**Kick-off: robot vacuum and mop**

Our customer supplies cleaning robots to a large appliance manufacturer, which reopens the price every year. They need a low, self-charging robot that vacuums and damp-mops homes in one pass. Plan for 100,000 a year at no more than €48 each ex works, with room for later price cuts.

It must pass under furniture 90 mm off the floor and between chair legs 360 mm apart, and weigh no more than 2.3 kg dry. Each pass should clean a lane at least 340 mm wide, at 0.2 m/s or more. Homes have hard floors, short carpet and door sills up to 8 mm. Suction is 0.01 bar. It holds at least 0.3 litre of dust and 0.1 litre of water. The owner empties and fills it without tools and without turning it over.

Electrical ratings are 14.4 V, 20 W average draw and 1.7 hours per charge. It must use the customer's existing accessories:
- a 19 V dock with two sprung contacts 64 mm apart, 48 mm behind the robot's foremost point, plus on the right;
- a charger with a 5.5 x 2.1 mm plug;
- a 38 kHz infrared remote control, which must work from any side.

It must notice furniture at a steady push of 5 N or less, stay off stairs, and stop its drives when picked up. Expect 2,000 running hours at 5 to 40 °C, among dust, hair and drips. IEC 60335-2-2 applies.

We mould, stamp, machine and assemble electronics ourselves. Regular suppliers cover castings, forgings, extrusions, sheet metal, powder metal, headed and turned parts, springs, rubber, foam, textiles, motors and cells.

---

**Load cases**

Dry mass is estimated at 2.0 kg. Water and dust make it 2.2 kg, or 22 N. If the caster carries nothing, each drive wheel takes 11 N. Carpet drag at a tenth of the weight is 2.2 N. A wet cloth pressed down with 2.5 N adds about 1.5 N. The wheels must therefore push with 3.7 N.

**1. Find the way by touch and infrared**

A rotating laser scanner would map the room, but its turret adds about 20 mm to a 77 mm body, and 97 mm does not pass under 90 mm. It would also take a large share of €48. The robot bumps and turns instead. Five infrared boards look ahead through the bumper and four look down for stairs.

**2. Suck through a plain mouth, fed by two side brushes**

A 40 mm roller brush would lift more from carpet. It needs about 20 mm more length than the 20 mm mouth, taken from a dust room 59 mm long, which would leave about 0.24 litre. It also needs another motor and gearbox, so size and price both rule it out.

The brushes stand 210 mm apart and reach about 83 mm in plan, which gives a lane of 376 mm. They leave 43 mm untouched in the middle, and the 82 mm mouth covers that. The bristles dip 7° to the floor.

The mouth's soft blades end 0.5 mm above the floor, the front one 4 mm. With the slits between them they leave about 500 mm², so an estimated 4.5 litres a second enters at 9 m/s. The 48 x 9 mm duct carries it up at 10 m/s.

**3. Put the fan in the bin, and the bin at the tail**

A fan fixed in the chassis would need a second air joint that opens at every emptying. In the bin it needs only two electrical contacts, and it blows out through the rear wall. The price is that the whole bin cannot be rinsed.

The 50 mm impeller at 15,000 rpm has a tip speed of 39 m/s. Air density times speed squared is 1.85 kPa, so 1 kPa needs a pressure coefficient of 0.54. A 45 mm wheel would give 0.8 kPa at that coefficient. The impeller is glass-filled nylon. The motor is brushless, because brushes would wear fast at this speed.

**4. Balance the water with the battery**

Four cells of 3,000 mAh give 14.4 x 3.0 = 43 Wh, or 2.16 hours at 20 W. Cells of 2,600 mAh, alike in size, would last 1.87 hours when new, and a tenth of ageing would use up that margin. The 195 g pack lies 88 mm ahead of the axle; 120 g of water lies about 78 mm behind it. The main board lies over the pack.

**5. Let each wheel drop, with its gearbox as the arm**

The motor sits on the arm's pivot, so it hardly moves. The arm is 54 mm long and drops the wheel 28 mm. Its spring presses the tyre down with 3.5 N when folded, so the robot's weight holds the arm on its stop. At full drop a lug presses a switch that stops the drives.

- Speed: 4,800 rpm / 60 = 80 rpm, or 0.27 m/s on a 65 mm tyre.
- Torque: 2 W at 4,800 rpm is 4 mN m. Times 60, with four stages at 90%, that is 0.157 N m. Driving needs 3.7 N / 2 x 32.5 mm = 0.06 N m.
- Teeth: a jam at 0.5 N m puts 42 N on the last gear. At module 0.8, 5 mm width and a form factor of 0.3, that is 35 MPa. Module 0.5 with the same teeth would see 89 MPa, too much for acetal. The module therefore grows from 0.5 to 0.8 along the train.
- Bearings: two bronze bushes 10.4 mm apart carry the overhung wheel. The outer one takes 11 x 19.8 / 10.4 = 21 N from the weight.

Each brush has a 1 W motor and 20:1 gearing. That gives about 0.05 N m; 0.36 N at the bristle tips needs 0.03.

**6. Lift the nose over sills**

The belly clears the floor by 13 mm, 10 mm under the keels of the wheel housings, and its nose has a 30° ramp. The caster's cheeks run forward as skids ending 4 mm up, so they meet any higher edge before the 20 mm roller does. An 8 mm edge then asks 11 N x 21.4 mm = 0.24 N m of each drive wheel, within the 0.5 N m peak. Tyre teeth 2.2 mm deep help it grip.

**7. A bumper that feels both sides**

Two slotted tongues give 4 mm of travel and let the bumper yaw. Behind each side a sprung lever cuts a light barrier. Each spring gives 1.3 N, so the bumper rests against 2 x 1.3 x 19/28 = 1.8 N. A clear ring on the nose gathers the remote's signal from all round.

**8. A cloth that follows the floor**

The tank slides in from behind on four rails and is held by magnets. Under it a sprung plate has 2.9 mm of travel, 1.5 mm of it used on a level floor. A cloth fixed to the tank would take weight off the drive wheels.

**Making**

- Housings, bin, tank and wheel gear cases: injection-moulded ABS, mostly with 2 mm walls and 0.7° draft. At this volume the moulds pay for themselves, and the ABS takes tapping screws and cement. The top shell's sprue is drilled away under the centre panel.
- Wheel gears: moulded nylon running on acetal. Caster roller: moulded nylon. One motor pinion serves all four geared motors.
- Brush gears, bump levers, bumper retainers, caster fork and bin button: moulded acetal. Springs: coiled wire.
- Brush gear cases: PA6 V0. Display window and receiver lens: moulded polycarbonate.
- Tyres, brush hubs and mouth lip: moulded TPU. Tank plug: pressed silicone.
- Sensor strip, cliff sensor panes, bumper band, gaskets, foam prefilter, flap, felt and cloth: die cut.
- Axles, caster stem, roller pin and contact studs: cold headed. Bushes: sintered.
- Charging pads and leaf contacts: stamped and bent.
- Bought: motors, battery, pleated filter, display, switches, sockets, magnets, gear pins and screws.

**Wiring**

Most leads run from sockets along the main board's edges. The charging inputs have their own plug series, so a pad's lead cannot enter a motor's socket. A 4 A fuse guards the main supply. The display and fan leads have slack, so the top shell can be laid aside.

**Assembly**

1. Build the wheel modules, brush drives, bin, tank and top shell separately.
2. Fit pads, switch, duct cap, sockets, mouth and caster to the chassis.
3. Add sensors, bump levers, brush drives, wheel modules and main board; plug the leads in.
4. Slide the bin in, plug in the display and fan leads, and close the top shell with six screws from below.
5. Plug in the receiver and fit the bumper, then battery, door, brushes and tank.

For service, the bin, filters, cloth and caster come off by hand. Two screws free the battery door and one frees each brush.

**Check**

- Under 90 mm: met, 78 mm over the receiver; to be checked again with the taller bin. Between legs 360 mm apart: met, body 322 mm; only the soft bristles reach wider.
- Mass: about 2.0 kg estimated; to be weighed.
- Lane: met for sweeping, 376 mm; missed for mopping, as the cloth is 193 mm wide. No cloth under a 322 mm body reaches 340 mm, so we must ask the buyer whether 193 mm will do. Only 82 mm has direct suction, so carpet pick-up is the weak side and must be measured. Nothing lifts the damp cloth on carpet, so we must also ask whether the owner may take the tank out there.
- Speed: 0.27 m/s at rated motor speed; to be tested on carpet.
- Sills: missed at 8 mm with the tank in, else to be tested. Grip is the doubt: the edge asks for friction of 21.4 / 24.5 = 0.87, which the tread must prove; the brushes' soft arms hang about 3 mm above the floor and must bend, their hubs, 6 mm up, must rise or ride over narrow sills, and the cloth has only 1.4 mm of lift left; the bare plate clears 4.4 mm. The tail then rides on the cloth: up to 15 N drags with 9 N, while the wheels press with only 7 N. The mop plate needs a front ramp and the wheels stronger springs. The springs' limit has to be worked out first, as the ramp's slope depends on the push they allow.
- Suction: 1 kPa isn't shown, as the 0.54 leaves nothing for filters and ducts; their losses must be worked out and the impeller sized to them. To be tested, also with 0.3 litre of dust in the bin.
- Dust: missed. 180 x 59 x 34.7 mm less guides gives about 0.35 litre of room, but the inlet's lower edge is only 13 mm above the bin's floor, so dust may hinder the flap before 0.3 litre is in. Spread level, 0.3 litre lies 28 mm deep and covers both the inlet and the filter's window. The inlet's lower edge must rise by 17 mm, as the flap ends only 11 mm above the bin's floor, but only 12 mm are left under 90 mm, and some must stay free: the bin must grow taller, its filter move up, and its inlet move up and become flatter and wider. Water: met, about 0.12 litre.
- Emptying and filling: met; bin and tank slide out backwards.
- 14.4 V: met, four cells of 3.6 V. 20 W: to be tested; the fan takes 12 W. Running time: to be tested when new, missed by a pack that has lost much over a fifth; 2.16 hours calculated with a new pack, and 2.16 x 0.8 = 1.73 after a fifth of ageing. 2,000 hours take over 1,000 charges, more than one pack will last. The instructions must therefore tell the owner to replace it once a full charge no longer gives 1.7 hours, if the buyer, still to be asked, accepts a second pack. The larger cells and the second pack both cost money.
- Dock and charger: met; pads 64 mm apart, 48 mm behind the front, plus on the right, and a 5.5 x 2.1 mm socket. Homing isn't shown: the receiver tells no direction, so we must ask the buyer what signal the dock sends, and add a sensor for it. Remote from all sides: to be tested.
- Push: 1.8 N at rest and about 2.6 N at full travel; to be tested with friction and side hits. At full speed the robot carries 0.08 J and the springs absorb about 0.01 J, so the bumper reaches its stops.
- Stairs: to be tested. The front sensors look 21.5 mm ahead of the trailing roller's contact, or 79 ms. None looks behind, so the robot may only reverse over floor it has just crossed.
- Picked up: the drop switches stop the drives; to be tested.
- 2,000 hours at 5 to 40 °C, among dust, hair and drips: to be tested; the brushed wheel and brush motors are the doubt, and must become brushless if their makers can't warrant that life.
- IEC 60335-2-2: to be tested.
- €48 and 100,000 a year: not costed; to be priced before release, with the later cuts. Infrared sensing, the plain mouth, the shared pinion and moulding serve them.

One trade-off remains: the axle lies 28 mm behind the centre, so the nose swings wider when the robot turns on the spot. That takes 2 x 189 = 378 mm, so its control program must forbid it between legs 360 mm apart.

**Sills, dust and homing still stop it**

The model that follows doesn't yet have the taller bin with its raised inlet and filter, the mop plate's ramp or the stronger wheel springs. They hold up its release, and so do the open sums, the homing sensor and the buyer's answers.

design.py (build123d, millimetres) builds the pieces and their assembly, and ends with product, the parts list, where each made piece names the folder of its shop programs. Its other words: bodies: what moves as one, the first standing still; joins: how the copies of a body hold; joints: a tree, each at 0 in the pose drawn; stops: copies that meet at the end of a range; couples: gears, screws, belts and cables; followers: pushed along until they touch; rolls: how it runs on the floor; springs: their two ends; cables: drawn only; order: each copy with the way it comes from, and how far; show: about six seconds of the product at work; along: threaded on before the wire is fixed; bends: pressed aside as the other moves; limbs: a latch, tab or flap that bends as part of its piece; yearly: how many are made in a year; spec: the ratings, loads, sizes and flows of such a product; drives: what moves each axis. Part 1 of 4:

FILE: design.py
"""Robot vacuum and mop. The nose points to +y, the right side to +x; the sprung wheels hang at full drop."""

import math

from build123d import *


# ---------------------------------------------------------------- sizes
WALL = 2.0
DRAFT = 0.7
GAP = 0.3  # play between mouldings
SIDES = (-1, 1)  # left, right

# Body
RIM_R = 160
WORK_Z = 28  # the floor, once the robot's weight has folded the wheel arms
BELLY_Z, SKIRT_Z, SEAM_Z, LEDGE_Z, SHOULDER_Z, BAND_Z, CROWN_Z = 41, 48.5, 74, 94, 95.3, 100.3, 105
FLOOR_Z = BELLY_Z + WALL
PARTING_Z = 50.5  # the chassis is widest here
DECK_Z = 49.7  # underside of the chassis' raised floors
DECK_TOP = DECK_Z + WALL
DOME_R = 2200
PLATE_R, GROOVE_R, GROOVE_Z, DRUM_R, BAND_R = 141, 146, 98.5, 150, 156
PLATE_SLOPE, PLATE_BLEND = 15, 0.8
NOTCH_Y, NOTCH_R = 146.5, 13.5  # the top plate gives way to the receiver
RIM_END_Y, RIM_END_ANGLE = 1.5, 19.5  # slanted ends of the rear rim
WELLS = [(s * x, y) for s in SIDES for x, y in ((66, 107), (84, 52), (101.5, -88))]  # shell screws
WELL_TOP, SPRUE_HOLE = 88, 8
DRUM_WINDOW = (9.5, 51)  # along y, under the ledge at each side
NOSE_Y, NOSE_RAMP = 139.5, 30  # the belly's nose rises to the bumper's edge

# Top trim
TRIM_T, TAPE_T = 2.0, 0.1
RING_R, RING_W, RING_HOLLOW_Y, RING_HOLLOW_R = 106.8, 5.2, 195, 122
WINDOW_R, WINDOW_ARC_Y, WINDOW_ARC_R = 137.8, 187.5, 112.7
DISPLAY_W, DISPLAY_L, DISPLAY_H, DISPLAY_Y = 77, 25, 6.3, 114.5
KEYS = [(k * 26.3, 96) for k in (-1, 0, 1)]
KEY_D = 9
DISPLAY_BOARD_Z = 90.4
DISPLAY_SCREWS = [(s * 53, 104) for s in SIDES]

# Bumper
BUMPER_Y, BUMPER_R, BUMPER_WALL, BUMPER_BAND_R, BUMPER_Z = -1.5, 161.5, 2.5, 147.5, 47.5
BUMPER_END_Y, BUMPER_CORNER, BUMPER_TRAVEL = 13.2, 2, 4
STRIP_ANGLE, STRIP_Z, STRIP_H, STRIP_T, STRIP_CORNER = 73, 64, 18, 1.0, 4
BUFFER_Z, BUFFER_H, BUFFER_T, BUFFER_SUNK, BUFFER_CORNER = 83.7, 7.5, 2.0, 0.8, 2.5
SKID_ANGLE, GLUE_T = 64, 0.05
RECEIVER_Y, RECEIVER_D, LENS_H, CAP_H = 149.5, 18, 4.4, 1.5
TONGUE_X, TONGUE_W, TONGUE_PLAY, RETAINER_Y, RETAINER_D = 60, 14, 0.4, 126, 5.6
TONGUE_ROOF_Z = BUMPER_Z + WALL + TONGUE_PLAY
GUIDE_X, GUIDE_YS, GUIDE_T, GUIDE_TOP = 142.5, (19.5, 35.5), 2.5, LEDGE_Z - WALL - 0.25  # a tab at each end runs under the shell's ledge
FOOT_D, FOOT_Z, REAR_FOOT, FRONT_FOOT = 2.6, LEDGE_Z + 0.1, (BUMPER_BAND_R + 1.6, 17), (BUMPER_BAND_R + 2.2, 60)  # radius, angle
RECEIVER_SOCKET_ANGLE, RECEIVER_SOCKET = 26, (8.4, 11, 5)  # in the chassis' front wall
LEVER_PIVOT, LEVER_Z, LEVER_T, LEVER_NOSE_X, LEVER_NOSE_R = (21, 138), 69.5, 3, 49, 2.5
LEVER_SPRING_X, LEVER_SPRING_Y, LEVER_SPRING_L, LEVER_SPRING_D = 40, 116.5, 14, 5.5
BARRIER_AT, BARRIER_Z, BARRIER_W, BARRIER_SCREW = (23.5, 118), 56, 6, -9.5  # light barrier of each lever

# Sensors
EYE_ANGLES, EYE_R, EYE_Z, EYE_POSTS, EYE_BOARD = (-66, -36, 0, 36, 66), 139.5, 61, 9, (24, 13)
EYE_SPREAD, SCREEN_T, SCREEN_Y, SCREEN_HALF, SCREEN_R, SCREEN_TOP = 4, 1.8, 2, 3.3, 152.6, 68
CLIFFS = [(s * x, y, 90 + s * (a - 90)) for s in SIDES for x, y, a in ((36, 131.5, -16), (133, 31, 90))]  # x, y, turn
CLIFF_Z, CLIFF_BOARD, CLIFF_SCREW, CLIFF_EYES, CLIFF_PANE = 50, (24, 10), 9, 2.8, (12, 8)
SMALL_BOARD_T, BOARD_T, PANE_T = 1.0, 1.6, 1.0

# Drive wheels
WHEEL_D, WHEEL_W, WHEEL_X, HUB_R, TREAD_TEETH, TREAD_DEPTH, HUB_RECESS_D = 65, 17, 120, 25.3, 32, 2.2, 16
WHEEL_STAGES = [(0.5, 12, 36), (0.5, 12, 36), (0.6, 12, 32), (0.8, 12, 30)]  # module, pinion, wheel
WHEEL_AXES = [sum(m * (a + b) / 2 for m, a, b in WHEEL_STAGES[:k]) for k in range(5)]
WHEEL_RATIO = math.prod(b / a for _, a, b in WHEEL_STAGES)
ARM_L = WHEEL_AXES[-1]
PIVOT_Y, PIVOT_Z, ARM_X, ARM_R, CASE_H = 26, 58, 98, 15.5, 19
DROP_ANGLE = math.degrees(math.asin((PIVOT_Z - WHEEL_D / 2) / ARM_L))
SWING = DROP_ANGLE + math.degrees(math.asin((WORK_Z + WHEEL_D / 2 - PIVOT_Z) / ARM_L))
WORK_AXLE_Y = PIVOT_Y - ARM_L * math.cos(math.radians(SWING - DROP_ANGLE))
GEAR_LEVELS = [(2.6, 5.1, 9.1), (5.7, 8.7, 13.2), (9.3, 12.8, 18.7), (13.4, 18.4, 18.4)]  # foot, top of wheel, top of pinion
SHIFT, BACKLASH = 0.3, 0.12
PIN_D, PIN_L, PIN_SEATS, PRESS = 2, 18, (1, 1, 2.3), 0.06
CASE_SCREWS = [(u, s * 12.4) for u in (6, 43.5) for s in SIDES]
SLEEVE_D, STUB_D, AXLE_D, AXLE_AF, BUSH_D, BUSH_L, BUSH_GRIP = 29, 8, 6, 5, 9, 5, 2.9
AXLE_FOOT, AXLE_SHOULDER, AXLE_END = 8.4, 25, 33  # from the case's back
AXLE_COLLAR_D, AXLE_COLLAR_H = 7.6, 1.2
LUG_T, LUG_R, LUG_W = 4.6, 30, 15
MOTOR_D, MOTOR_L, MOTOR_HOLES, MOTOR_THREAD_L, SHAFT_D, TERMINAL_R = 24.4, 30.8, 17, 3.8, 2, 9.5  # size 370 motor
ENCODER_Z = -MOTOR_L - 1.3
HOUSING_PLAN = [(95.6, 44.5), (123.3, 44.5), (123.3, 13.5), (141.4, 13.5), (141.4, -64), (115.4, -64), (115.4, -47), (95.6, -47)]
HOOD_Z, TYRE_GAP = 79, 2.4
MODULE_SCREWS, HOOD_PEGS, HOOD_SCREWS = ([(x, 50), (x, -53)] for x in (101, 106.3, 111))
HOOD_PEG_D, HOOD_PEG_PLAY, HOOD_PEG_SLIDE, KEEL_H = 2.4, 0.08, 0.3, 3
WHEEL_SPRING_X, WHEEL_SPRING_D, SPRING_POST_Y = 100, 7, -35
SWITCH_X, SWITCH_Y, SWITCH_H, SWITCH_HOLES, SWITCH_TRAVEL = 112.4, 17.9, 5.8, 6.5, 1.5
SWITCH_SCREWS = [(SWITCH_X + s * SWITCH_HOLES / 2, SWITCH_Y) for s in SIDES]

# Side brushes
BRUSH_X, BRUSH_Y, BRUSH_REACH, BRUSH_PHASE, BRUSH_Z, BRUSH_DIP = 105, 77.5, 84, 94, 37.5, 7
BRUSH_ARM, TUFT_ROOT, TUFT_D, TUFT_FAN = 26, 18, 4, 15
BRUSH_TOP, BRUSH_SEAT = 3, -0.4  # the hub lies between the shaft's shoulder and the washer
BRUSH_STAGES = [(0.5, 12, 48), (0.5, 10, 50)]
BRUSH_CLUSTER_U = BRUSH_STAGES[1][0] * sum(BRUSH_STAGES[1][1:]) / 2
BRUSH_MOTOR_U = BRUSH_CLUSTER_U + BRUSH_STAGES[0][0] * sum(BRUSH_STAGES[0][1:]) / 2
BRUSH_CASE_R, BRUSH_CASE_H, BRUSH_SHAFT_D, BRUSH_COLLAR_D, BRUSH_SQUARE = 15.2, 9.6, 8, 12, 5.5
BRUSH_COVER_SCREWS, BRUSH_MOUNTS = [(11, s * 16) for s in SIDES], [(41, s * 16) for s in SIDES]

# Caster
CASTER_Y, CASTER_R, CASTER_TRAIL, ROLLER_D, ROLLER_W, STEM_D = 118, 18.4, 8, 20, 12, 5
FORK_Z, CASTER_ROOF_Z, THRUST_Z, CASTER_BOSS_Z = 49, 53.7, 58, 75
FORK_HUB_D, THRUST_D, SKID_CLEAR = 9.6, 7, 4  # the fork's two skids end this far above the floor

# Supply
BATTERY_Y, BATTERY_SIZE, BATTERY_ROOF_Z = 60, (74, 69, 18.6), 63
BATTERY_Z, BATTERY_SOCKET = BATTERY_ROOF_Z - BATTERY_SIZE[2], (-41.5, 21, 8.5)  # its 5 A socket faces the door
DOOR_W, DOOR_L, DOOR_FOAM, DOOR_FOAM_T = 100, 71, (64, 40), 2
DOOR_SCREWS = [(s * 44.5, BATTERY_Y) for s in SIDES]
PAD_X, PAD_Y, PAD_W, PAD_L, PAD_T, PAD_TAB, PAD_WINDOW = 32, 113, 18, 16, 0.4, 4, (6.4, 8)  # the window passes a JST XHP-2 plug
ROCKER_AT, ROCKER_Z = (63.5, 48), BELLY_Z + 5.5  # sunk, so that no sill can strike it
JACK_ANGLE, JACK_R, JACK_Z, JACK_TAB = -36, 155.5, 60, 12
MAIN_BOARD, MAIN_BOARD_Y, MAIN_BOARD_Z = (112, 76), 67, 70
MAIN_SCREWS = [(s * 34, y) for s in SIDES for y in (44, 88)]
BATTERY_HOLE, BATTERY_WINDOW = (BATTERY_SOCKET[0], BATTERY_Y + 10), (11, 7)  # the window passes the battery's plug
SOCKET_X, SOCKET_Y, SUPPLY_X = 52, 34, 49.5  # along the main board's edges
PITCH = {"ZH": 1.5, "PH": 2, "XH": 2.5, "VH": 3.96}  # JST series for 1, 2, 3 and 10 A
PLUG_H = {"ZH": 6, "PH": 8, "XH": 10, "VH": 16}
SERIES = {"battery": "VH", "main switch": "VH", "charger": "XH", "left pad": "XH", "right pad": "XH",  # like sockets have like pins; the rest are PH
          "left drop switch": "ZH", "right drop switch": "ZH", "left barrier": "ZH", "right barrier": "ZH", "receiver": "ZH"}
PAIRED_SOCKETS = {"wheel": (SOCKET_X, -29), "drop switch": (SOCKET_X, -6.4), "side cliff": (SOCKET_X, 1), "brush": (SOCKET_X, 10.5), "side eye": (SOCKET_X, 21),
                  "front eye": (47, SOCKET_Y), "front cliff": (36, SOCKET_Y), "pad": (26, SOCKET_Y), "barrier": (14.5, SOCKET_Y)}
SOCKETS = {f"{side} {name}": (s * x, y) for s, side in zip(SIDES, ("left", "right")) for name, (x, y) in PAIRED_SOCKETS.items()}
SOCKETS |= {"battery": (-SUPPLY_X, -15.9), "main switch": (SUPPLY_X, -15.9), "fan": (0, -SOCKET_Y), "charger": (31, -33), "centre eye": (0, SOCKET_Y), "display": (-8, 25), "receiver": (8, 25)}
EYE_SOCKET_Y, CLIFF_SOCKET_X, ENCODER_SOCKET_Y, DISPLAY_SOCKET = -3.9, -8, 14.8, (-42, 92)
CONTACT_X, CONTACT_SCREW_Y, CONTACT_Y, CONTACT_Z, CONTACT_T, CONTACT_W = 45, -70, -92, 93.4, 0.25, 6
POWER, SIGNAL, SUPPLY = 1.2, 0.9, 1.8  # insulated AWG 24, AWG 28 and AWG 20
CURTAIN_Y, CURTAIN_Z, CLIP_YS, CLIP_Z = 14, 88.3, (-10, -36), 99  # a rib shuts the bin's bay off from the boards; clips keep the fan's leads under the roof

# Suction mouth
DUCT_W, DUCT_Y, DUCT_L, DUCT_TOP = 48, 8.3, 9, 86  # 4.5 l/s rise in it at 10 m/s
INLET_W, INLET_Z, INLET_H = 44, 74, 14
MOUTH_W, MOUTH_YS, MOUTH_SCREWS, MOUTH_COLLAR_D = 82, (2, 22), [(s * 32, 13.5) for s in SIDES], 4.6
LIP_T, BLADE_T, LIP_SLIT, LIP_FRONT_GAP, LIP_GAP = 1.5, 1.1, 1.5, 4, 0.5  # the air enters along the floor at 9 m/s
MOUTH_Z = BELLY_Z + WALL + LIP_T  # roof of its recess

# Dust bin
BIN_ANGLE, BIN_TOP, BIN_WALL_Z = 46, 90.6, 49.7
BIN_HALF, BIN_FRONT, BIN_REAR, BIN_R, BIN_Z = 91.8, 3.2, -146, 154, DECK_TOP + 0.2
BIN_RIM = BIN_TOP - WALL
BIN_FLOOR = BIN_Z + WALL
BAY_X, BAY_Y, BAY_WALL = BIN_HALF + 0.3, 5.7, 2.6
FILTER_W, FILTER_H, FILTER_T, FILTER_Y, FILTER_GASKET_T = 118, 30, 11, -62, 3
FILTER_Z = BIN_FLOOR + 0.05 + FILTER_H / 2
BULKHEAD_Y = FILTER_Y - FILTER_T - FILTER_GASKET_T * 2 / 3  # its front face; the gasket is squeezed by a third
FILTER_SLACK, FILTER_RAMP, FILTER_LAND = 1.2, 2.2, 0.6  # it drops in clear of the gasket; wedges press it home at the end
LID_Y, LID_TAB = BULKHEAD_Y - WALL / 2, (40, 66, 8)  # tabs: from x, to x, length
BIN_WELLS, BIN_WELL_TOP = [(s * x, y) for s in SIDES for x, y in ((80, -88), (64, -122))], 81
VENTS, VENT_PITCH, VENT_W, VENT_Z, VENT_H = 13, 8, 3.4, 77, 10
SURROUND_Y, SURROUND_R, SURROUND_FLARE = -137, 21, 21
BUTTON_Y, BUTTON_W, BUTTON_L, BUTTON_TRAVEL = -140, 24, 31, 3.2
CATCH_Z, FINGER_W, FINGER_T, HOOK_H, HOOK_RAMP = 94.5, 9, 1.8, 2.2, 25
BUTTON_STEM_D, BUTTON_STEM_Z, BUTTON_GUIDE_Z = 4, 78.9, 95.2
SURROUND_SCREWS = [(s * 18, -150) for s in SIDES]
FAN_Y, FAN_Z, IMPELLER_D, IMPELLER_H, BLADES, EYE_D, VOLUTE_H, FAN_WALL = -111, 61.6, 50, 8.8, 9, 26, 12, 1.6
OUTLET_X, OUTLET_Y = (8, 35.5), -30.7  # from the fan's axis
IMPELLER_PRESS = 0.02  # glass-filled nylon bears little strain; the shaft's knurl carries the torque
FAN_SOCKET = (20, 8)  # ahead of the fan's axis, over the volute
FAN_MOUNTS, FAN_MOTOR_SCREWS = [(-33, 16), (-27, -23), (41, 13)], [(s * 18, 0) for s in SIDES]
INLET_GASKET_T, OUTLET_GASKET_T, FLAP_T, PREFILTER_T = 4, 3, 0.5, 4  # all gaskets are of soft open-cell PU foam, 4 kPa at a quarter squeezed
GROMMET_H, GROMMET_D, GROMMET_NECK, GROMMET_BORE = 5, 10, 7, 4.5

# Water tank and cloth
TANK_Y, TANK_HALF, TANK_R, TANK_GRIP, TANK_Z, TANK_LID_Z, TANK_SLOPE = -69, 113.5, 159, 6.5, 36, 47.4, 7
RAIL_YS, RAIL_W, RAIL_L, RAIL_T, RAIL_RAMP = (-76.5, -97.5), 4.6, 13, 3, (7, 2.2)
MAGNETS, MAGNET_D, MAGNET_H, MAGNET_SUNK = [(s * 99.2, -101) for s in SIDES], 10, 3, 0.1
FILLER_AT, FILLER_D = (0, -90), 10
WICKS, WICK_D, WICK_L = [(s * 34, -108) for s in SIDES], 6, 8
TAPES, TAPE_SIZE, TAPE_H, CLOTH_T = [(-48, -88), (48, -88), (0, -128)], (90, 20), 1, 3
CLOTH_HALF, CLOTH_Y, CLOTH_R = 96.5, -76, 146.5
MOP_SAG, MOP_T = 1.5, 1.6  # off the floor, the sprung mop plate hangs this far under the wheels' plane
MOP_Z = WORK_Z - MOP_SAG + CLOTH_T + 2 * TAPE_H
MOP_TRAVEL = round(TANK_Z - MOP_Z - MOP_T, 1)
MOP_POSTS, MOP_POST_D, MOP_POST_Z, MOP_SPRING_D, MOP_SPRING_Z = [(s * 56, -106) for s in SIDES], 4.4, 38.4, 11.5, 45

# Tapping screws: pilot hole, clearance hole, boss
PILOT, CLEAR, BOSS = {2: 1.5, 2.2: 1.7, 2.9: 2.3}, {2: 2.1, 2.2: 2.5, 2.9: 3.2}, {2: 4.4, 2.2: 4.8, 2.9: 6.2}
WIDE_WASHER = (8, 2.7, 0.8)  # DIN 9021: outside, bore, thickness


# ---------------------------------------------------------------- sketches and features
def rect(x0, x1, y0, y1, r=0):
    with BuildSketch() as s:
        with Locations(((x0 + x1) / 2, (y0 + y1) / 2)):
            RectangleRounded(abs(x1 - x0), abs(y1 - y0), r) if r else Rectangle(abs(x1 - x0), abs(y1 - y0))
    return s.sketch


def centred(w, l, r=0, at=(0, 0)):
    return rect(at[0] - w / 2, at[0] + w / 2, at[1] - l / 2, at[1] + l / 2, r)


def discs(d, *centres):
    with BuildSketch() as s:
        with Locations(*(centres or [(0, 0)])):
            Circle(d / 2)
    return s.sketch


def polygon(points, r=0):
    with BuildSketch() as s:
        Polygon(*points, align=None)
        if r:
            fillet(s.vertices(), r)
    return s.sketch


def slot(a, b, d):
    with BuildSketch() as s:
        SlotCenterPoint(((a[0] + b[0]) / 2, (a[1] + b[1]) / 2), b, d)
    return s.sketch


def oval(w, l):
    with BuildSketch() as s:
        Ellipse(w / 2, l / 2)
    return s.sketch


def hexagon(across_flats):
    with BuildSketch() as s:
        RegularPolygon(across_flats / 2, 6, major_radius=False)
    return s.sketch


def grown(outline, by):
    with BuildSketch() as s:
        add(outline)
        if by:
            offset(amount=by, kind=Kind.INTERSECTION)
    return s.sketch


def rounded(outline, r, where=lambda v: True):
    with BuildSketch() as s:
        add(outline)
        fillet([v for v in s.vertices() if where(v)], r)
    return s.sketch


def polar(r, angle):
    return r * math.cos(math.radians(angle)), r * math.sin(math.radians(angle))


def sector(middle, half, r=400):
    return polygon([(0, 0), *(polar(r, middle + k * half / 2) for k in range(-2, 3))])


def both(points):
    """The points of the right side, and their mirror images."""
    return [(s * x, y) for s in SIDES for x, y in points]


def on(place, *points):
    """Plan positions of points that are given in a part's own frame."""
    return [tuple((place * Pos(*p)).position)[:2] for p in points]


def prism(outlines, z0, z1, draft=DRAFT):
    """Plan outlines drawn from z0 to z1. They narrow toward z1 by the draft."""
    way, solids = Vector(0, 0, z1 - z0), []
    for outline in outlines if isinstance(outlines, list) else [outlines]:
        for face in (Pos(Z=z0) * outline).faces():
            solid = Solid.extrude(face, way)
            if draft:
                walls = [f for f in solid.faces() if abs(f.normal_at().Z) < 0.5]
                solid = solid.draft(walls, Plane((0, 0, z0), z_dir=way), draft)
            solids.append(solid)
    return solids


def pad(outlines, z0, z1, draft=DRAFT, mode=Mode.ADD):
    add(prism(outlines, z0, z1, draft), mode=mode)


def pocket(outlines, z0, z1, draft=DRAFT):
    pad(outlines, z0, z1, draft, Mode.SUBTRACT)


def holes(d, centres, z0, z1):
    pocket(discs(d, *centres), z0, z1, 0)


def bosses(screw, centres, root, tip):
    pad(discs(BOSS[screw], *centres), tip, root, -DRAFT)


def pilots(screw, centres, mouth, end):
    """Pilot holes for tapping screws, with a lead-in."""
    r, way, taper = PILOT[screw] / 2, math.copysign(0.3, end - mouth), abs(end - mouth) / 2 * math.tan(math.radians(0.55))
    hole = turned([(0, mouth), (r + 0.3, mouth), (r + taper, mouth + way), (r - taper, end), (0, end)])
    add([Pos(*c) * hole for c in centres], mode=Mode.SUBTRACT)


def lead_ins(d, centres, mouth, way, size=0.4):
    """Chamfers at the mouths of holes that run along z, up (1) or down (-1)."""
    cone = turned([(0, mouth), (d / 2 + size, mouth), (d / 2 - 0.2, mouth + way * (size + 0.2)), (0, mouth + way * (size + 0.2))])
    add([Pos(*c) * cone for c in centres], mode=Mode.SUBTRACT)


def turned(profile):
    """A solid of revolution about z from (r, z) points."""
    with BuildPart() as p:
        with BuildSketch(Plane.XZ):
            Polygon(*profile, align=None)
        revolve(axis=Axis.Z)
    return p.part


def across_y(outline, y0, y1, draft=0):
    """An (x, z) outline drawn from y0 to y1."""
    return [Rot(X=90) * s for s in prism(outline, -y0, -y1, draft)]


def across_x(outline, x0, x1, draft=0):
    """A (y, z) outline drawn from x0 to x1."""
    return [Plane.YZ.location * s for s in prism(outline, x0, x1, draft)]


def teeth(module, count, pinion):
    """Involute spur gear, 20 degrees. A pinion has a tooth on +x, a wheel a gap."""
    shift, pressure = SHIFT if pinion else -SHIFT, math.radians(20)
    pitch = module * count / 2
    base, root, tip = pitch * math.cos(pressure), pitch - module * (1.25 - shift), pitch + module * (0.95 + shift)
    involute = lambda a: math.tan(a) - a
    thick = (math.pi / 2 + 2 * shift * math.tan(pressure) - BACKLASH) / count + involute(pressure)
    half = lambda r: math.degrees(thick - involute(math.acos(min(base / r, 1))))
    foot = base if base > root + 0.05 else root
    flank, step, edges = (foot, (foot + tip) / 2, tip), 360 / count, []
    for k in range(count):
        at = step * (k if pinion else k + 0.5)
        for s in SIDES:
            edges.append(Edge.make_three_point_arc(*(polar(r, at + s * half(r)) for r in flank)))
            if foot > root:
                edges.append(Edge.make_line(polar(root, at + s * half(foot)), polar(foot, at + s * half(foot))))
        edges.append(Edge.make_line(polar(tip, at - half(tip)), polar(tip, at + half(tip))))
        edges.append(Edge.make_line(polar(root, at + half(foot)), polar(root, at + step - half(foot))))
    return Face(Wire(edges))


# ---------------------------------------------------------------- top shell and its trim
def dome_z(r, depth=0):
    return CROWN_Z - DOME_R + math.sqrt((DOME_R - depth) ** 2 - r * r)


def dome_layer(upper, lower=None):
    """All between two depths under the domed top; without the second, down to the skirt."""
    edge = RIM_R + 5
    with BuildPart() as p:
        with BuildSketch(Plane.XZ):
            with BuildLine():
                top = ThreePointArc(*((r, dome_z(r, upper)) for r in (0, edge / 2, edge)))
                if lower is None:
                    Polyline(top @ 1, (edge, SKIRT_Z), (0, SKIRT_Z), top @ 0)
                else:
                    under = ThreePointArc(*((r, dome_z(r, lower)) for r in (0, edge / 2, edge)))
                    Line(top @ 0, under @ 0)
                    Line(top @ 1, under @ 1)
            make_face()
        revolve(axis=Axis.Z)
    return p.part


def inlay(outline, upper, lower):
    """A plan outline, between two depths under the domed top."""
    with BuildPart() as p:
        pad(outline, LEDGE_Z - 4, CROWN_Z + 5, 0)
        add(dome_layer(upper, lower), mode=Mode.INTERSECT)
    return p.part


def notched(r, notch_r, blend):
    return rounded(discs(2 * r) - discs(2 * notch_r, (0, NOTCH_Y)), blend, lambda v: v.Y > 100 and 5 < abs(v.X) < 20)


def shield_plan(grow=0):
    return discs(2 * (RING_R + grow)) - discs(2 * (RING_HOLLOW_R - grow), (0, RING_HOLLOW_Y))


def window_plan(grow=0):
    lens = notched(WINDOW_R + grow, NOTCH_R + 2.5 - grow, 9 + grow) & discs(2 * (WINDOW_ARC_R + grow), (0, WINDOW_ARC_Y))
    return rounded(lens, max(1 + grow, 1), lambda v: abs(v.X) > 60)


def display_opening(grow=0):
    return rounded(window_plan(grow - 3) & centred(96 + 2 * grow, 400), 3, lambda v: abs(v.X) > 40)


def surround_plan(grow=0):
    r, flare = SURROUND_R + grow, SURROUND_FLARE
    x, y = polar(r, flare)
    far = x + 40 * math.tan(math.radians(flare)), SURROUND_Y + y - 40
    with BuildSketch() as s:
        with BuildLine():
            nose = ThreePointArc((-x, SURROUND_Y + y), (0, SURROUND_Y + r), (x, SURROUND_Y + y))
            Polyline(nose @ 1, far, (-far[0], far[1]), nose @ 0)
        make_face()
    return s.sketch


def behind(y):
    """All behind a pair of slanted ends that meet the rim at y."""
    rise = math.tan(math.radians(RIM_END_ANGLE))
    ends = [(RIM_R + 10, -200), (RIM_R + 10, y - 10 * rise), (RIM_R - 30, y + 30 * rise)]
    return polygon(ends + [(-x, v) for x, v in reversed(ends)])


def top_plate(inset):
    """The domed plate with its sloping edge."""
    with BuildPart() as p:
        spread = (dome_z(PLATE_R) - (LEDGE_Z - 3)) * math.tan(math.radians(PLATE_SLOPE)) - inset
        pad(notched(PLATE_R + spread, NOTCH_R - spread, 11 + spread), LEDGE_Z - 3, CROWN_Z + 1, PLATE_SLOPE)
        add(dome_layer(inset), mode=Mode.INTERSECT)
        if not inset:
            fillet(p.faces().sort_by(Axis.Z)[-1].outer_wire().edges(), PLATE_BLEND)
    return p.part


def rim_edge(inset=0):
    """Skirt, chamfer and band of the rear rim as (r, z), from the bottom up."""
    return [(RIM_R + 0.2 - inset, SKIRT_Z - inset), (RIM_R - 0.3 - inset, SHOULDER_Z - 0.35 * inset), (BAND_R - inset / 2, BAND_Z - inset)]


def jack_place():
    """On the outer face of the socket's tab, z pointing outward."""
    return Rot(Z=JACK_ANGLE) * Pos(JACK_R, 0, JACK_Z) * Rot(Y=90)


def jack_opening():
    return jack_place() * prism(discs(11), 1.5, 30, 0)[0]


def bin_opening():
    return prism(sector(-90, BIN_ANGLE + 0.3) - discs(2 * DRUM_R), SKIRT_Z - 1, BIN_TOP + GAP)


def drum_windows():
    return prism([rect(s * (GUIDE_X - 8), s * (DRUM_R + 1), *DRUM_WINDOW) for s in SIDES], SEAM_Z - 1, LEDGE_Z - WALL)


def button_opening():
    return prism(surround_plan(GAP), BIN_TOP - 1, CROWN_Z, -DRAFT)


def shell_room():
    """The hollow under the top shell, less all that hangs into it."""
    with BuildPart() as room:
        add(turned([(120, SKIRT_Z - WALL), *rim_edge(WALL), (GROOVE_R + 1.6, BAND_Z - WALL), (GROOVE_R + 1.1, GROOVE_Z - WALL), (120, GROOVE_Z - WALL)]))
        pad(behind(RIM_END_Y - WALL), SKIRT_Z - 3, CROWN_Z, mode=Mode.INTERSECT)
        pad(discs(2 * (DRUM_R - WALL + 0.25)), SEAM_Z - 1, LEDGE_Z - WALL)
        add(top_plate(WALL))
        sunk = TRIM_T + TAPE_T + WALL
        add(inlay(shield_plan(WALL + GAP) + window_plan(WALL + GAP), 1, sunk), mode=Mode.SUBTRACT)
        pocket(surround_plan(WALL + GAP) & discs(2 * (RIM_R - 1)), CATCH_Z, CROWN_Z, -DRAFT)  # collar, the latch's catch
        pocket([centred(1.2, 95, at=(s * 70, -50)) for s in SIDES], BIN_TOP + GAP, CROWN_Z, -DRAFT)  # ribs that hold the bin down
        pocket(centred(2 * BAY_X, 1.2, at=(0, CURTAIN_Y)), CURTAIN_Z, CROWN_Z, -0.55)
        pocket([centred(4, 2.4, at=(s * CONTACT_X, y)) for s in SIDES for y in CLIP_YS], CLIP_Z - 3, CROWN_Z, -DRAFT)
        for d, centres, tip in ((2.9, WELLS, WELL_TOP), (2.2, DISPLAY_SCREWS, DISPLAY_BOARD_Z + BOARD_T)):
            pocket(discs(BOSS[d], *centres), tip, CROWN_Z, -DRAFT)  # screw bosses
        for seat in both([(CONTACT_X, CONTACT_SCREW_Y)]):  # seats whose cheeks keep the leaf contacts from turning
            pocket(centred(CONTACT_W + 2.6, BOSS[2.2], at=seat), CONTACT_Z, CROWN_Z, -DRAFT)
            pocket(centred(CONTACT_W + 2.6, BOSS[2.2], at=seat) - centred(CONTACT_W + 0.2, 10, at=seat), CONTACT_Z, CONTACT_Z - 0.8, 0)
    return room.part


def make_top_shell():
    with BuildPart() as shell:
        add(turned([(DRUM_R + 0.9, SKIRT_Z), *rim_edge(), (GROOVE_R + 0.2, BAND_Z), (GROOVE_R - 0.4, GROOVE_Z), (135, GROOVE_Z), (135, SEAM_Z), (DRUM_R + 0.6, SEAM_Z)]))
        pad(behind(RIM_END_Y + 0.3), SKIRT_Z, CROWN_Z, mode=Mode.INTERSECT)
        pad(discs(2 * (DRUM_R + 0.25)), SEAM_Z, LEDGE_Z)
        add(top_plate(0))
        groove = prism(discs(2 * (GROOVE_R + 1)) - discs(2 * (PLATE_R - 1)), GROOVE_Z - 1, BAND_Z, 0)[0]
        add(groove & prism(surround_plan(1.8 + BAND_Z - GROOVE_Z + 1), GROOVE_Z - 1, BAND_Z, 45)[0])  # the groove runs out up a slope, short of the button
        add(shell_room(), mode=Mode.SUBTRACT)
        add(inlay([shield_plan(GAP), window_plan(GAP)], -1, TRIM_T + TAPE_T), mode=Mode.SUBTRACT)
        pocket(display_opening(), LEDGE_Z, CROWN_Z, 0)
        holes(SPRUE_HOLE, [(0, 0)], LEDGE_Z, CROWN_Z)  # where the sprue is drilled away
        add(bin_opening() + button_opening(), mode=Mode.SUBTRACT)
        add(drum_windows(), mode=Mode.SUBTRACT)
        for s in SIDES:  # slits that grip the fan's leads
            half, top = POWER / 2 + 0.02, CLIP_Z + POWER / 2 + 0.1
            for y, foot, flare in ((CURTAIN_Y, CURTAIN_Z, 0.9), *((y, CLIP_Z - 3, 0.1) for y in CLIP_YS)):
                slit = polygon([(-half - flare, foot), (half + flare, foot), (half, top), (-half, top)])
                add(across_y(Pos(s * CONTACT_X, 0) * slit, y - 2, y + 2), mode=Mode.SUBTRACT)
        add(jack_opening(), mode=Mode.SUBTRACT)
        pilots(2.9, WELLS, WELL_TOP, WELL_TOP + 8.5)
        pilots(2.2, DISPLAY_SCREWS, DISPLAY_BOARD_Z + BOARD_T, DISPLAY_BOARD_Z + 7.2)
        pilots(2.2, both([(CONTACT_X, CONTACT_SCREW_Y)]), CONTACT_Z, CONTACT_Z + 6.8)
    return shell.part


def make_centre_panel():
    with BuildPart() as panel:
        pad(shield_plan(-RING_W - GAP), LEDGE_Z, CROWN_Z + 1, 0)
        add(dome_layer(0, TRIM_T), mode=Mode.INTERSECT)
    return panel.part


def make_outline_ring():
    with BuildPart() as ring:
        pad(shield_plan() - shield_plan(-RING_W), LEDGE_Z, CROWN_Z + 1, 0)
        add(dome_layer(0, TRIM_T), mode=Mode.INTERSECT)
    return ring.part


def make_display_window():
    with BuildPart() as window:
        pad(window_plan(), LEDGE_Z, CROWN_Z + 1, 0)
        add(dome_layer(0, TRIM_T), mode=Mode.INTERSECT)
    return window.part


# ---------------------------------------------------------------- bumper; its pieces are built about its own axis
def wrapped(r0, r1, z, height, corner, more=0):
    """A band with round corners that lies round the bumper's face."""
    half = STRIP_ANGLE + math.degrees(more / BUMPER_R)
    with BuildPart() as band:
        with BuildSketch(Plane.XZ.rotated((0, 0, 90 - half))):
            with Locations(((r0 + r1) / 2, z)):
                Rectangle(r1 - r0, height + 2 * more)
        revolve(axis=Axis.Z, revolution_arc=2 * half)
        fillet([e for e in band.edges().filter_by(GeomType.LINE) if abs(e.length - (r1 - r0)) < 1e-3], corner + more)
    return band.part


def eye_windows(y0=40):
    """Windows behind the strip, drawn straight ahead as their slide moves."""
    spans = [[(BUMPER_R - 1.5) * math.sin(math.radians(a + s * 3.2)) for s in SIDES] for a in EYE_ANGLES]
    return across_y([rect(*span, STRIP_Z - 5.5, STRIP_Z + 5.5) for span in spans], y0, BUMPER_R + 5)


def bumper_ends():
    return prism(behind(BUMPER_END_Y - BUMPER_Y - 0.3), BUMPER_Z - 1, CROWN_Z, -0.55)


def make_bumper():
    inner, top = BUMPER_R - BUMPER_WALL, BAND_Z + 0.2
    receiver = (0, RECEIVER_Y - BUMPER_Y)
    with BuildPart() as bumper:
        add(turned([(inner + 0.2, BUMPER_Z), (BUMPER_R + 0.2, BUMPER_Z), (BUMPER_R - 0.3, SHOULDER_Z + 0.3), (BUMPER_R - 4, top), (BUMPER_BAND_R - 9, top),
                    (BUMPER_BAND_R - 9, top - WALL), (inner - 2.6, top - WALL), (inner - 0.3, SHOULDER_Z - 0.3)]))
        pocket(rounded(discs(2 * BUMPER_BAND_R) - discs(RECEIVER_D + 1, receiver), 9, lambda v: v.Y > 100), SHOULDER_Z, CROWN_Z, 0)
        add(bumper_ends(), mode=Mode.SUBTRACT)
        fillet(bumper.edges().group_by(Axis.Z)[0].filter_by(GeomType.LINE), BUMPER_CORNER)
        pad(discs(RECEIVER_D + 1, receiver), top - WALL, top, 0)
        pad(discs(RECEIVER_D + 1, receiver) - discs(2 * (inner - 1.5)), SHOULDER_Z + 1.5, top - 1, 0)  # the receiver's seat stands out of the chamfer
        holes(11, [receiver], top - WALL - 0.2, CROWN_Z)
        skid = polygon([(-8, BUMPER_Z + 1), (8, BUMPER_Z + 1), (8, BUMPER_Z), (3, BUMPER_Z - 2), (-3, BUMPER_Z - 2), (-8, BUMPER_Z)])
        add([Rot(Z=s * SKID_ANGLE) * across_y(skid, inner + 0.35, BUMPER_R - 0.2)[0] for s in SIDES])
        pad(discs(FOOT_D, *both([polar(*REAR_FOOT), polar(*FRONT_FOOT)])), top - 1, FOOT_Z)  # feet that ride on the shell's ledge
        r, angle = REAR_FOOT  # a hit on one side swings the other side's rear foot off the ledge; its bevel lifts it back on
        bevel = across_y(polygon([(r, FOOT_Z), (r - FOOT_D, FOOT_Z + FOOT_D), (r - FOOT_D, FOOT_Z)]), -FOOT_D, FOOT_D)[0]
        add([Rot(Z=a) * bevel for a in (angle, 180 - angle)], mode=Mode.SUBTRACT)
        pad([rect(s * GUIDE_X, s * BUMPER_R, *GUIDE_YS, 2) & discs(2 * (inner + 1)) for s in SIDES], GUIDE_TOP - GUIDE_T, GUIDE_TOP, 0)  # they hold its ends down, and carry the robot when it is lifted by them
        slot_y = RETAINER_Y - BUMPER_Y
        for s in SIDES:  # slotted tongues
            tongue = rect(s * TONGUE_X - TONGUE_W / 2, s * TONGUE_X + TONGUE_W / 2, slot_y - 5.5, BUMPER_R, 3) & discs(2 * (inner + 1))
            pad(tongue - slot((s * TONGUE_X, slot_y + 0.2), (s * TONGUE_X, slot_y + BUMPER_TRAVEL - 0.2), RETAINER_D + 0.45), BUMPER_Z, BUMPER_Z + WALL, 0)
        add(wrapped(BUMPER_R - STRIP_T, BUMPER_R + 2, STRIP_Z, STRIP_H, STRIP_CORNER, GAP), mode=Mode.SUBTRACT)
        add(wrapped(BUMPER_R - BUFFER_SUNK, BUMPER_R + 2, BUFFER_Z, BUFFER_H, BUFFER_CORNER, GAP), mode=Mode.SUBTRACT)
        add(eye_windows(), mode=Mode.SUBTRACT)
    return bumper.part


def make_sensor_strip():
    with BuildPart() as strip:
        add(wrapped(BUMPER_R - STRIP_T + GLUE_T, BUMPER_R + GLUE_T, STRIP_Z, STRIP_H, STRIP_CORNER))
    return strip.part


def make_bumper_band():
    with BuildPart() as band:
        add(wrapped(BUMPER_R - BUFFER_SUNK + GLUE_T, BUMPER_R - BUFFER_SUNK + GLUE_T + BUFFER_T, BUFFER_Z, BUFFER_H, BUFFER_CORNER))
    return band.part


def make_receiver_lens():
    """A clear ring whose inner cone throws light from all round down on to the receiver."""
    r = RECEIVER_D / 2 - 0.3
    with BuildPart() as lens:
        add(turned([(4.2, -2), (5.45, -2), (5.45, 0), (r, 0), (r - 0.1, LENS_H - 0.4), (6, LENS_H - 0.4), (6, LENS_H - 1), (2, 2), (0, 2), (0, 0.6), (4.2, 0.6)]))
    return lens.part


def make_receiver_cap():
    r = RECEIVER_D / 2
    with BuildPart() as cap:
        add(turned([(0, 0), (4.8, 0), (4.8, -0.5), (5.9, -0.5), (5.9, 0), (r, 0), (r, CAP_H), (0, CAP_H)]))
        fillet(cap.edges().group_by(Axis.Z)[-1].filter_by(GeomType.CIRCLE), 0.6)
    return cap.part


# ---------------------------------------------------------------- the bin's outside
def vents(y0=-148):
    slots = [centred(VENT_W, VENT_H, 1, ((k - (VENTS - 1) / 2) * VENT_PITCH, VENT_Z)) for k in range(VENTS)]
    return across_y(slots, y0, -RIM_R - 5)


def fan_room(inset):
    edge = WALL + inset
    return rounded(rect(edge - BIN_HALF, BIN_HALF - edge, BULKHEAD_Y - edge, BIN_REAR + edge) & discs(2 * (BIN_R - edge)), 1)


def make_bin_cover():
    """Roof of the fan room, with the bin's rear wall."""
    latch, studs = (0, BUTTON_Y), both([(CONTACT_X, CONTACT_Y)])
    channel = rect(-FINGER_W / 2 - 0.6, FINGER_W / 2 + 0.6, -104.5, -129, 1)
    with BuildPart() as cover:
        add(turned([(RIM_R - 1.8, BIN_WALL_Z), (RIM_R + 0.2, BIN_WALL_Z), (RIM_R - 0.25, BIN_TOP), (RIM_R - 2.25, BIN_TOP)]))
        pad(sector(-90, BIN_ANGLE), BIN_WALL_Z, BIN_TOP, mode=Mode.INTERSECT)
        pad(rect(-BIN_HALF, BIN_HALF, LID_Y - GAP / 2, -RIM_R - 5) & discs(2 * (RIM_R - 1)), BIN_RIM, BIN_TOP, 0)
        # Tongue round the fan room, bosses, the latch's channel and the button's guide
        pad(fan_room(0.15) - fan_room(1.45), BIN_RIM, BIN_RIM - 2.8, 0)
        bosses(2.9, BIN_WELLS, BIN_RIM, BIN_WELL_TOP)
        pad(grown(channel, 1.6), BIN_RIM, BIN_RIM - 2, 0)
        pad(discs(7.4, latch), BIN_RIM, BUTTON_STEM_Z - BUTTON_TRAVEL - 1.5)
        pad(discs(6.7, latch), BIN_TOP, BUTTON_GUIDE_Z)
        pad(discs(10.5, *studs), BIN_RIM, BIN_RIM - 0.8, 0)
        pad(discs(7.6, *studs), BIN_RIM, BIN_TOP - 6)
        pocket(channel, BIN_TOP, BIN_RIM - 0.7, 0)
        pocket(discs(BUTTON_STEM_D + 0.18, latch), BUTTON_GUIDE_Z, BUTTON_STEM_Z - BUTTON_TRAVEL - GAP, 0.55)
        holes(8.2, studs, BIN_TOP, BIN_TOP - 1)
        holes(STUD[2] - 0.04, studs, BIN_TOP, BIN_TOP - 7)
        holes(CLEAR[2.2], SURROUND_SCREWS, BIN_TOP, BIN_RIM)
        pilots(2.9, BIN_WELLS, BIN_WELL_TOP, BIN_WELL_TOP + 8.2)
        add(vents(), mode=Mode.SUBTRACT)
    return cover.part


def surround_body(inset):
    with BuildPart() as p:
        edge = rim_edge(inset)
        add(turned([(100, SKIRT_Z - inset), *edge, (PLATE_R + 2, BAND_Z - inset), (128, dome_z(128, inset)), (100, dome_z(100, inset) + 0.2)]))
        pad(surround_plan(-inset), BIN_TOP - inset, CROWN_Z, mode=Mode.INTERSECT)
    return p.part


def finger_notch():
    return prism(rect(-FINGER_W / 2 - 0.5, FINGER_W / 2 + 0.5, -113, -121), BIN_TOP - 1, CATCH_Z - 0.2)


def make_button_surround():
    with BuildPart() as surround:
        add(surround_body(0))
        add(surround_body(WALL), mode=Mode.SUBTRACT)
        bosses(2.2, SURROUND_SCREWS, BAND_Z - 1, BIN_TOP)
        pocket(Pos(0, BUTTON_Y) * oval(BUTTON_W + 2 * GAP, BUTTON_L + 2 * GAP), CATCH_Z, CROWN_Z, 0)
        for z, more in ((BAND_Z - 0.4, 0), (BAND_Z + 1.6, 2)):  # bevel round the button
            with BuildSketch(Plane((0, BUTTON_Y, z))):
                Ellipse(BUTTON_W / 2 + GAP - 0.1 + more, BUTTON_L / 2 + GAP - 0.1 + more)
        loft(mode=Mode.SUBTRACT)
        add(finger_notch(), mode=Mode.SUBTRACT)
        pilots(2.2, SURROUND_SCREWS, BIN_TOP, BIN_TOP + 5.5)
    return surround.part


def make_bin_button():
    """Oval button; its springy finger reaches forward and hooks behind the top shell's collar. Only the oval shows."""
    top, foot = BAND_Z + 0.4, BIN_TOP + BUTTON_TRAVEL
    catch, back = SURROUND_Y + SURROUND_R + WALL + GAP + 0.1 - BUTTON_Y, CATCH_Z - 0.6
    tip = catch + 1 + (HOOK_H + 0.8) / math.tan(math.radians(HOOK_RAMP))
    finger = [(BUTTON_L / 2 - 3.4, top - 1), (BUTTON_L / 2 - 3.3, back - FINGER_T), (tip, back - FINGER_T), (tip, CATCH_Z - 0.8), (catch + 1, CATCH_Z + HOOK_H),
              (catch, CATCH_Z + HOOK_H), (catch, back), (BUTTON_L / 2 - 0.3, back), (BUTTON_L / 2 - 0.3, foot + 1), (BUTTON_L / 2 - 1.5, foot + 1), (BUTTON_L / 2 - 1.5, top - 1)]
    with BuildPart() as button:
        for z, lean in ((foot, 0), (top, 0.1)):
            with BuildSketch(Plane.XY.offset(z)):
                Ellipse(BUTTON_W / 2 - lean, BUTTON_L / 2 - lean)
        loft()
        chamfer(button.edges().group_by(Axis.Z)[-1], 0.5)
        pad(centred(BUTTON_W + 4, 6, 1), foot, BAND_Z - WALL - 0.02)  # ears that stop it under the surround
        for z, lean in ((foot, 1.6), (top - WALL, 1.7)):
            with BuildSketch(Plane.XY.offset(z)):
                Ellipse(BUTTON_W / 2 - lean, BUTTON_L / 2 - lean)
        loft(mode=Mode.SUBTRACT)
        pad(discs(BUTTON_STEM_D), top - WALL, BUTTON_STEM_Z, 0.5)
        add(across_x(polygon(finger), -FINGER_W / 2, FINGER_W / 2))
    return button.part


# ---------------------------------------------------------------- wheels and brushes; z points outboard on a wheel
def hub_rim():
    """The hub's outside, with the keys that turn the tyre."""
    with BuildPart() as rim:
        pad(discs(2 * HUB_R), WHEEL_W, 0, -DRAFT)
        pad([Rot(Z=a) * rect(HUB_R - 1, HUB_R + 1.4, -1, 1) for a in range(0, 360, 45)], 0, WHEEL_W - 3)
    return rim.part


def make_wheel_hub():
    seat = ARM_X + AXLE_END - WHEEL_X
    with BuildPart() as hub:
        add(hub_rim())
        pocket(discs(2 * (HUB_R - WALL + 0.2)), 0, WHEEL_W - WALL - 0.5)
        pad(discs(HUB_RECESS_D + 2 * WALL), WHEEL_W - 1, seat)
        pad(discs(AXLE_AF + 5), seat, seat - 7.5)
        pad([Rot(Z=a) * rect(3.5, HUB_R - 1, -0.7, 0.7) for a in range(0, 360, 60)], WHEEL_W - 1, 6)  # ribs
        pocket(discs(2 * HUB_R - 3), WHEEL_W, WHEEL_W - 0.5, 45)  # the face lies within a raised rim
        pocket(discs(HUB_RECESS_D), WHEEL_W, seat + WALL)
        pocket(hexagon(AXLE_AF + 0.05), seat, 0, -0.55)
        holes(3.3, [(0, 0)], seat, WHEEL_W)
        lead_ins(AXLE_AF + 0.7, [(0, 0)], seat - 7.5, 1)
    return hub.part


def make_tyre():
    r, step = WHEEL_D / 2, 360 / TREAD_TEETH
    tooth = ((r - TREAD_DEPTH, -0.41), (r - 0.4, -0.19), (r, -0.08), (r, 0.08), (r - 0.4, 0.19), (r - TREAD_DEPTH, 0.41))
    tread = polygon([polar(radius, (k + share) * step + DROP_ANGLE) for k in range(TREAD_TEETH) for radius, share in tooth])
    with BuildPart() as tyre:
        pad(tread, 0, WHEEL_W, 0)
        add(hub_rim(), mode=Mode.SUBTRACT)
        holes(3, [polar(HUB_R + 2.7, DROP_ANGLE)], WHEEL_W, WHEEL_W - 0.8)  # dimple
    return tyre.part


def tuft_places():
    return [Rot(Z=a) * Rot(Y=90 + BRUSH_DIP) * Pos(Z=TUFT_ROOT) for a in (BRUSH_PHASE, BRUSH_PHASE + 120, BRUSH_PHASE + 240)]

def make_tuft():
    """Nylon bristles, fused at the root and fanning out; z runs along them."""
    root, length = BRUSH_ARM - TUFT_ROOT, BRUSH_REACH - TUFT_ROOT
    rows = [(row * 0.7, (k - (n - 1) / 2) * 0.8) for row, n in zip(range(-2, 3), (3, 4, 5, 4, 3)) for k in range(n)]
    with BuildPart() as tuft:
        pad(discs(TUFT_D), 0, root, 0)
        ways = [Vector(x * 1.1, y * (TUFT_FAN / 3.2 - 1) + x * 0.7, length - root) for x, y in rows]
        add([Solid.extrude((Pos(x, y, root) * discs(0.66)).face(), way) for (x, y), way in zip(rows, ways)])
    return tuft.part


def make_brush_hub():
    """Soft hub with three arms, moulded round the tufts; its screw lies sunk in it."""
    with BuildPart() as hub:
        add(turned([(0, -3.4), (9, -3.4), (12, -1.5), (12, BRUSH_TOP - 1), (11, BRUSH_TOP), (0, BRUSH_TOP)]))
        add([place * prism(discs(7), -12, BRUSH_ARM - TUFT_ROOT, 1.5)[0] for place in tuft_places()])
        add([place * prism(discs(TUFT_D), 0, BRUSH_ARM, 0)[0] for place in tuft_places()], mode=Mode.SUBTRACT)
        pocket([(sector(BRUSH_PHASE + a, 30, 30) & discs(20)) - discs(11) for a in (60, 180, 300)], BRUSH_TOP, -1, 2)
        pocket(centred(BRUSH_SQUARE + 0.1, BRUSH_SQUARE + 0.1), BRUSH_TOP, BRUSH_SEAT, 0.55)
        holes(WIDE_WASHER[0] + 0.6, [(0, 0)], BRUSH_SEAT, -4)
    return hub.part


# ---------------------------------------------------------------- places
def arm_place(s):
    """Origin on the pivot at the gear case's back; x along the arm, z outboard."""
    along = polar(-1, DROP_ANGLE)
    return Plane((s * ARM_X, PIVOT_Y, PIVOT_Z), x_dir=(0, *along), z_dir=(s, 0, 0)).location


def encoder_place(s):
    return arm_place(s) * Pos(Z=ENCODER_Z) * Rot(Z=90 - 90 * s) * Rot(X=180)


def brush_drive_place(s):
    """Origin on the brush's axis at the chassis floor; x toward the motor."""
    return Pos(s * BRUSH_X, BRUSH_Y, FLOOR_Z) * Rot(Z=90 + 90 * s)


def brush_place(s):
    return Pos(s * BRUSH_X, BRUSH_Y, BRUSH_Z)


def eye_place(angle):
    return Rot(Z=-angle) * Pos(0, EYE_R, EYE_Z)


def cliff_place(x, y, turn):
    return Pos(x, y, CLIFF_Z) * Rot(Z=turn)


def lever_place(s):
    return Pos(s * LEVER_PIVOT[0], LEVER_PIVOT[1], LEVER_Z) * Rot(Y=90 - 90 * s)


def flat(place):
    """The same place in plan."""
    return Pos(Z=-place.position.Z) * place


# ---------------------------------------------------------------- chassis
def belly(inset):
    """The chassis' outside, or with an inset the room in it."""
    z, foot = BELLY_Z + inset, 0.8 * inset
    with BuildPart() as front:
        add(turned([(0, z), (DRUM_R - 1.7 - foot, z), (DRUM_R + 0.3 - inset * 1.15, PARTING_Z), (DRUM_R - inset * 0.9, SEAM_Z), (0, SEAM_Z)]))
        if not inset:
            pocket(rect(-200, 200, RIM_END_Y + GAP, -200), DECK_TOP, SEAM_Z, -DRAFT)
    with BuildPart() as rear:
        add(turned([(0, z), (RIM_R - 5 - foot, z), (RIM_R - 2.3 - inset, PARTING_Z), (RIM_R - 2.3 - inset, DECK_TOP), (0, DECK_TOP)]))
        pad(behind(RIM_END_Y - WALL - GAP - inset), DECK_TOP, BELLY_Z, mode=Mode.INTERSECT)
        add(front.part)
    return rear.part


def under_nose(inset=0):
    """All under the ramp that lifts the nose on to a sill."""
    slope = math.radians(NOSE_RAMP)
    rise = lambda y: (y, BELLY_Z + (y - NOSE_Y) * math.tan(slope) + inset / math.cos(slope))
    return across_x(polygon([rise(NOSE_Y - 5), (RIM_R, BELLY_Z - 5), rise(RIM_R)]), -RIM_R, RIM_R)


def duct_plan():
    return rect(-DUCT_W / 2, DUCT_W / 2, DUCT_Y, DUCT_Y + DUCT_L, 1)


def mouth_plan(grow=0):
    return rect(-MOUTH_W / 2 - grow, MOUTH_W / 2 + grow, MOUTH_YS[0] - grow, MOUTH_YS[1] + grow, 1 if grow else 0)


def underside_rooms(grow):
    """Rooms that open downward: battery, door, caster, mouth, main switch, tongues, tank and screw wells."""
    width, length, _ = BATTERY_SIZE
    niche = centred(14 + 2 * grow, 22 + 2 * grow, 1 + grow, (BATTERY_SOCKET[0] + 1, BATTERY_Y + 17))  # for the battery's plug
    rooms = [(centred(width + 2 + 2 * grow, length + 2 + 2 * grow, 1 + grow, (0, BATTERY_Y)) + niche, BATTERY_ROOF_Z),
             (centred(DOOR_W + 0.6 + 2 * grow, DOOR_L + 0.6 + 2 * grow, 1.3 + grow, (0, BATTERY_Y)), FLOOR_Z),
             (discs(2 * (CASTER_R + 1 + grow), (0, CASTER_Y)), CASTER_ROOF_Z),
             (discs(FORK_HUB_D + 1.4 + 2 * grow, (0, CASTER_Y)), THRUST_Z),
             (mouth_plan(GAP + grow), MOUTH_Z),
             (centred(22.6 + 2 * grow, 16.6 + 2 * grow, 1 + grow, ROCKER_AT), ROCKER_Z),
             (rect(-TANK_HALF - 0.5 - grow, TANK_HALF + 0.5 + grow, TANK_Y + GAP + grow, -200), DECK_Z),
             (discs(7.4 + 2 * grow * 0.9, *WELLS), WELL_TOP - WALL)]
    rooms += [(centred(TONGUE_W + 1 + 2 * grow, 50 + 2 * grow, 1 + grow, (s * TONGUE_X, RETAINER_Y + 15)), TONGUE_ROOF_Z) for s in SIDES]
    return [solid for outline, roof in rooms for solid in prism(outline, BELLY_Z, roof + grow)]


def housing_plan(inset=0):
    return rounded(grown(polygon(HOUSING_PLAN), -inset), 4.5 - 1.25 * inset)


def rail_windows():
    """The mould reaches the tank's rails through these."""
    return prism([rect(s * (TANK_HALF + 0.5 - RAIL_W), s * (TANK_HALF + 0.5), y - RAIL_L / 2, y + RAIL_L / 2) for s in SIDES for y in RAIL_YS], TANK_LID_Z - GAP, DECK_TOP + 1, -DRAFT)


def rails():
    """The tank's lid slides on these; their rear ends are ramps."""
    top, half, (run, drop) = TANK_LID_Z - GAP, RAIL_L / 2 - 0.2, RAIL_RAMP
    section = polygon([(half, top), (run - half, top), (-half, top - drop), (-half, top - RAIL_T), (half, top - RAIL_T)])
    return [across_x(Pos(y, 0) * section, s * (TANK_HALF + 0.5 - RAIL_W + 0.1), s * (TANK_HALF + 1.5))[0] for s in SIDES for y in RAIL_YS]


def receiver_socket_place():
    """In the middle of the front wall, under the seam; y points outward."""
    return Rot(Z=-RECEIVER_SOCKET_ANGLE) * Pos(0, DRUM_R - WALL / 2, SEAM_Z - RECEIVER_SOCKET[2] - 0.1)
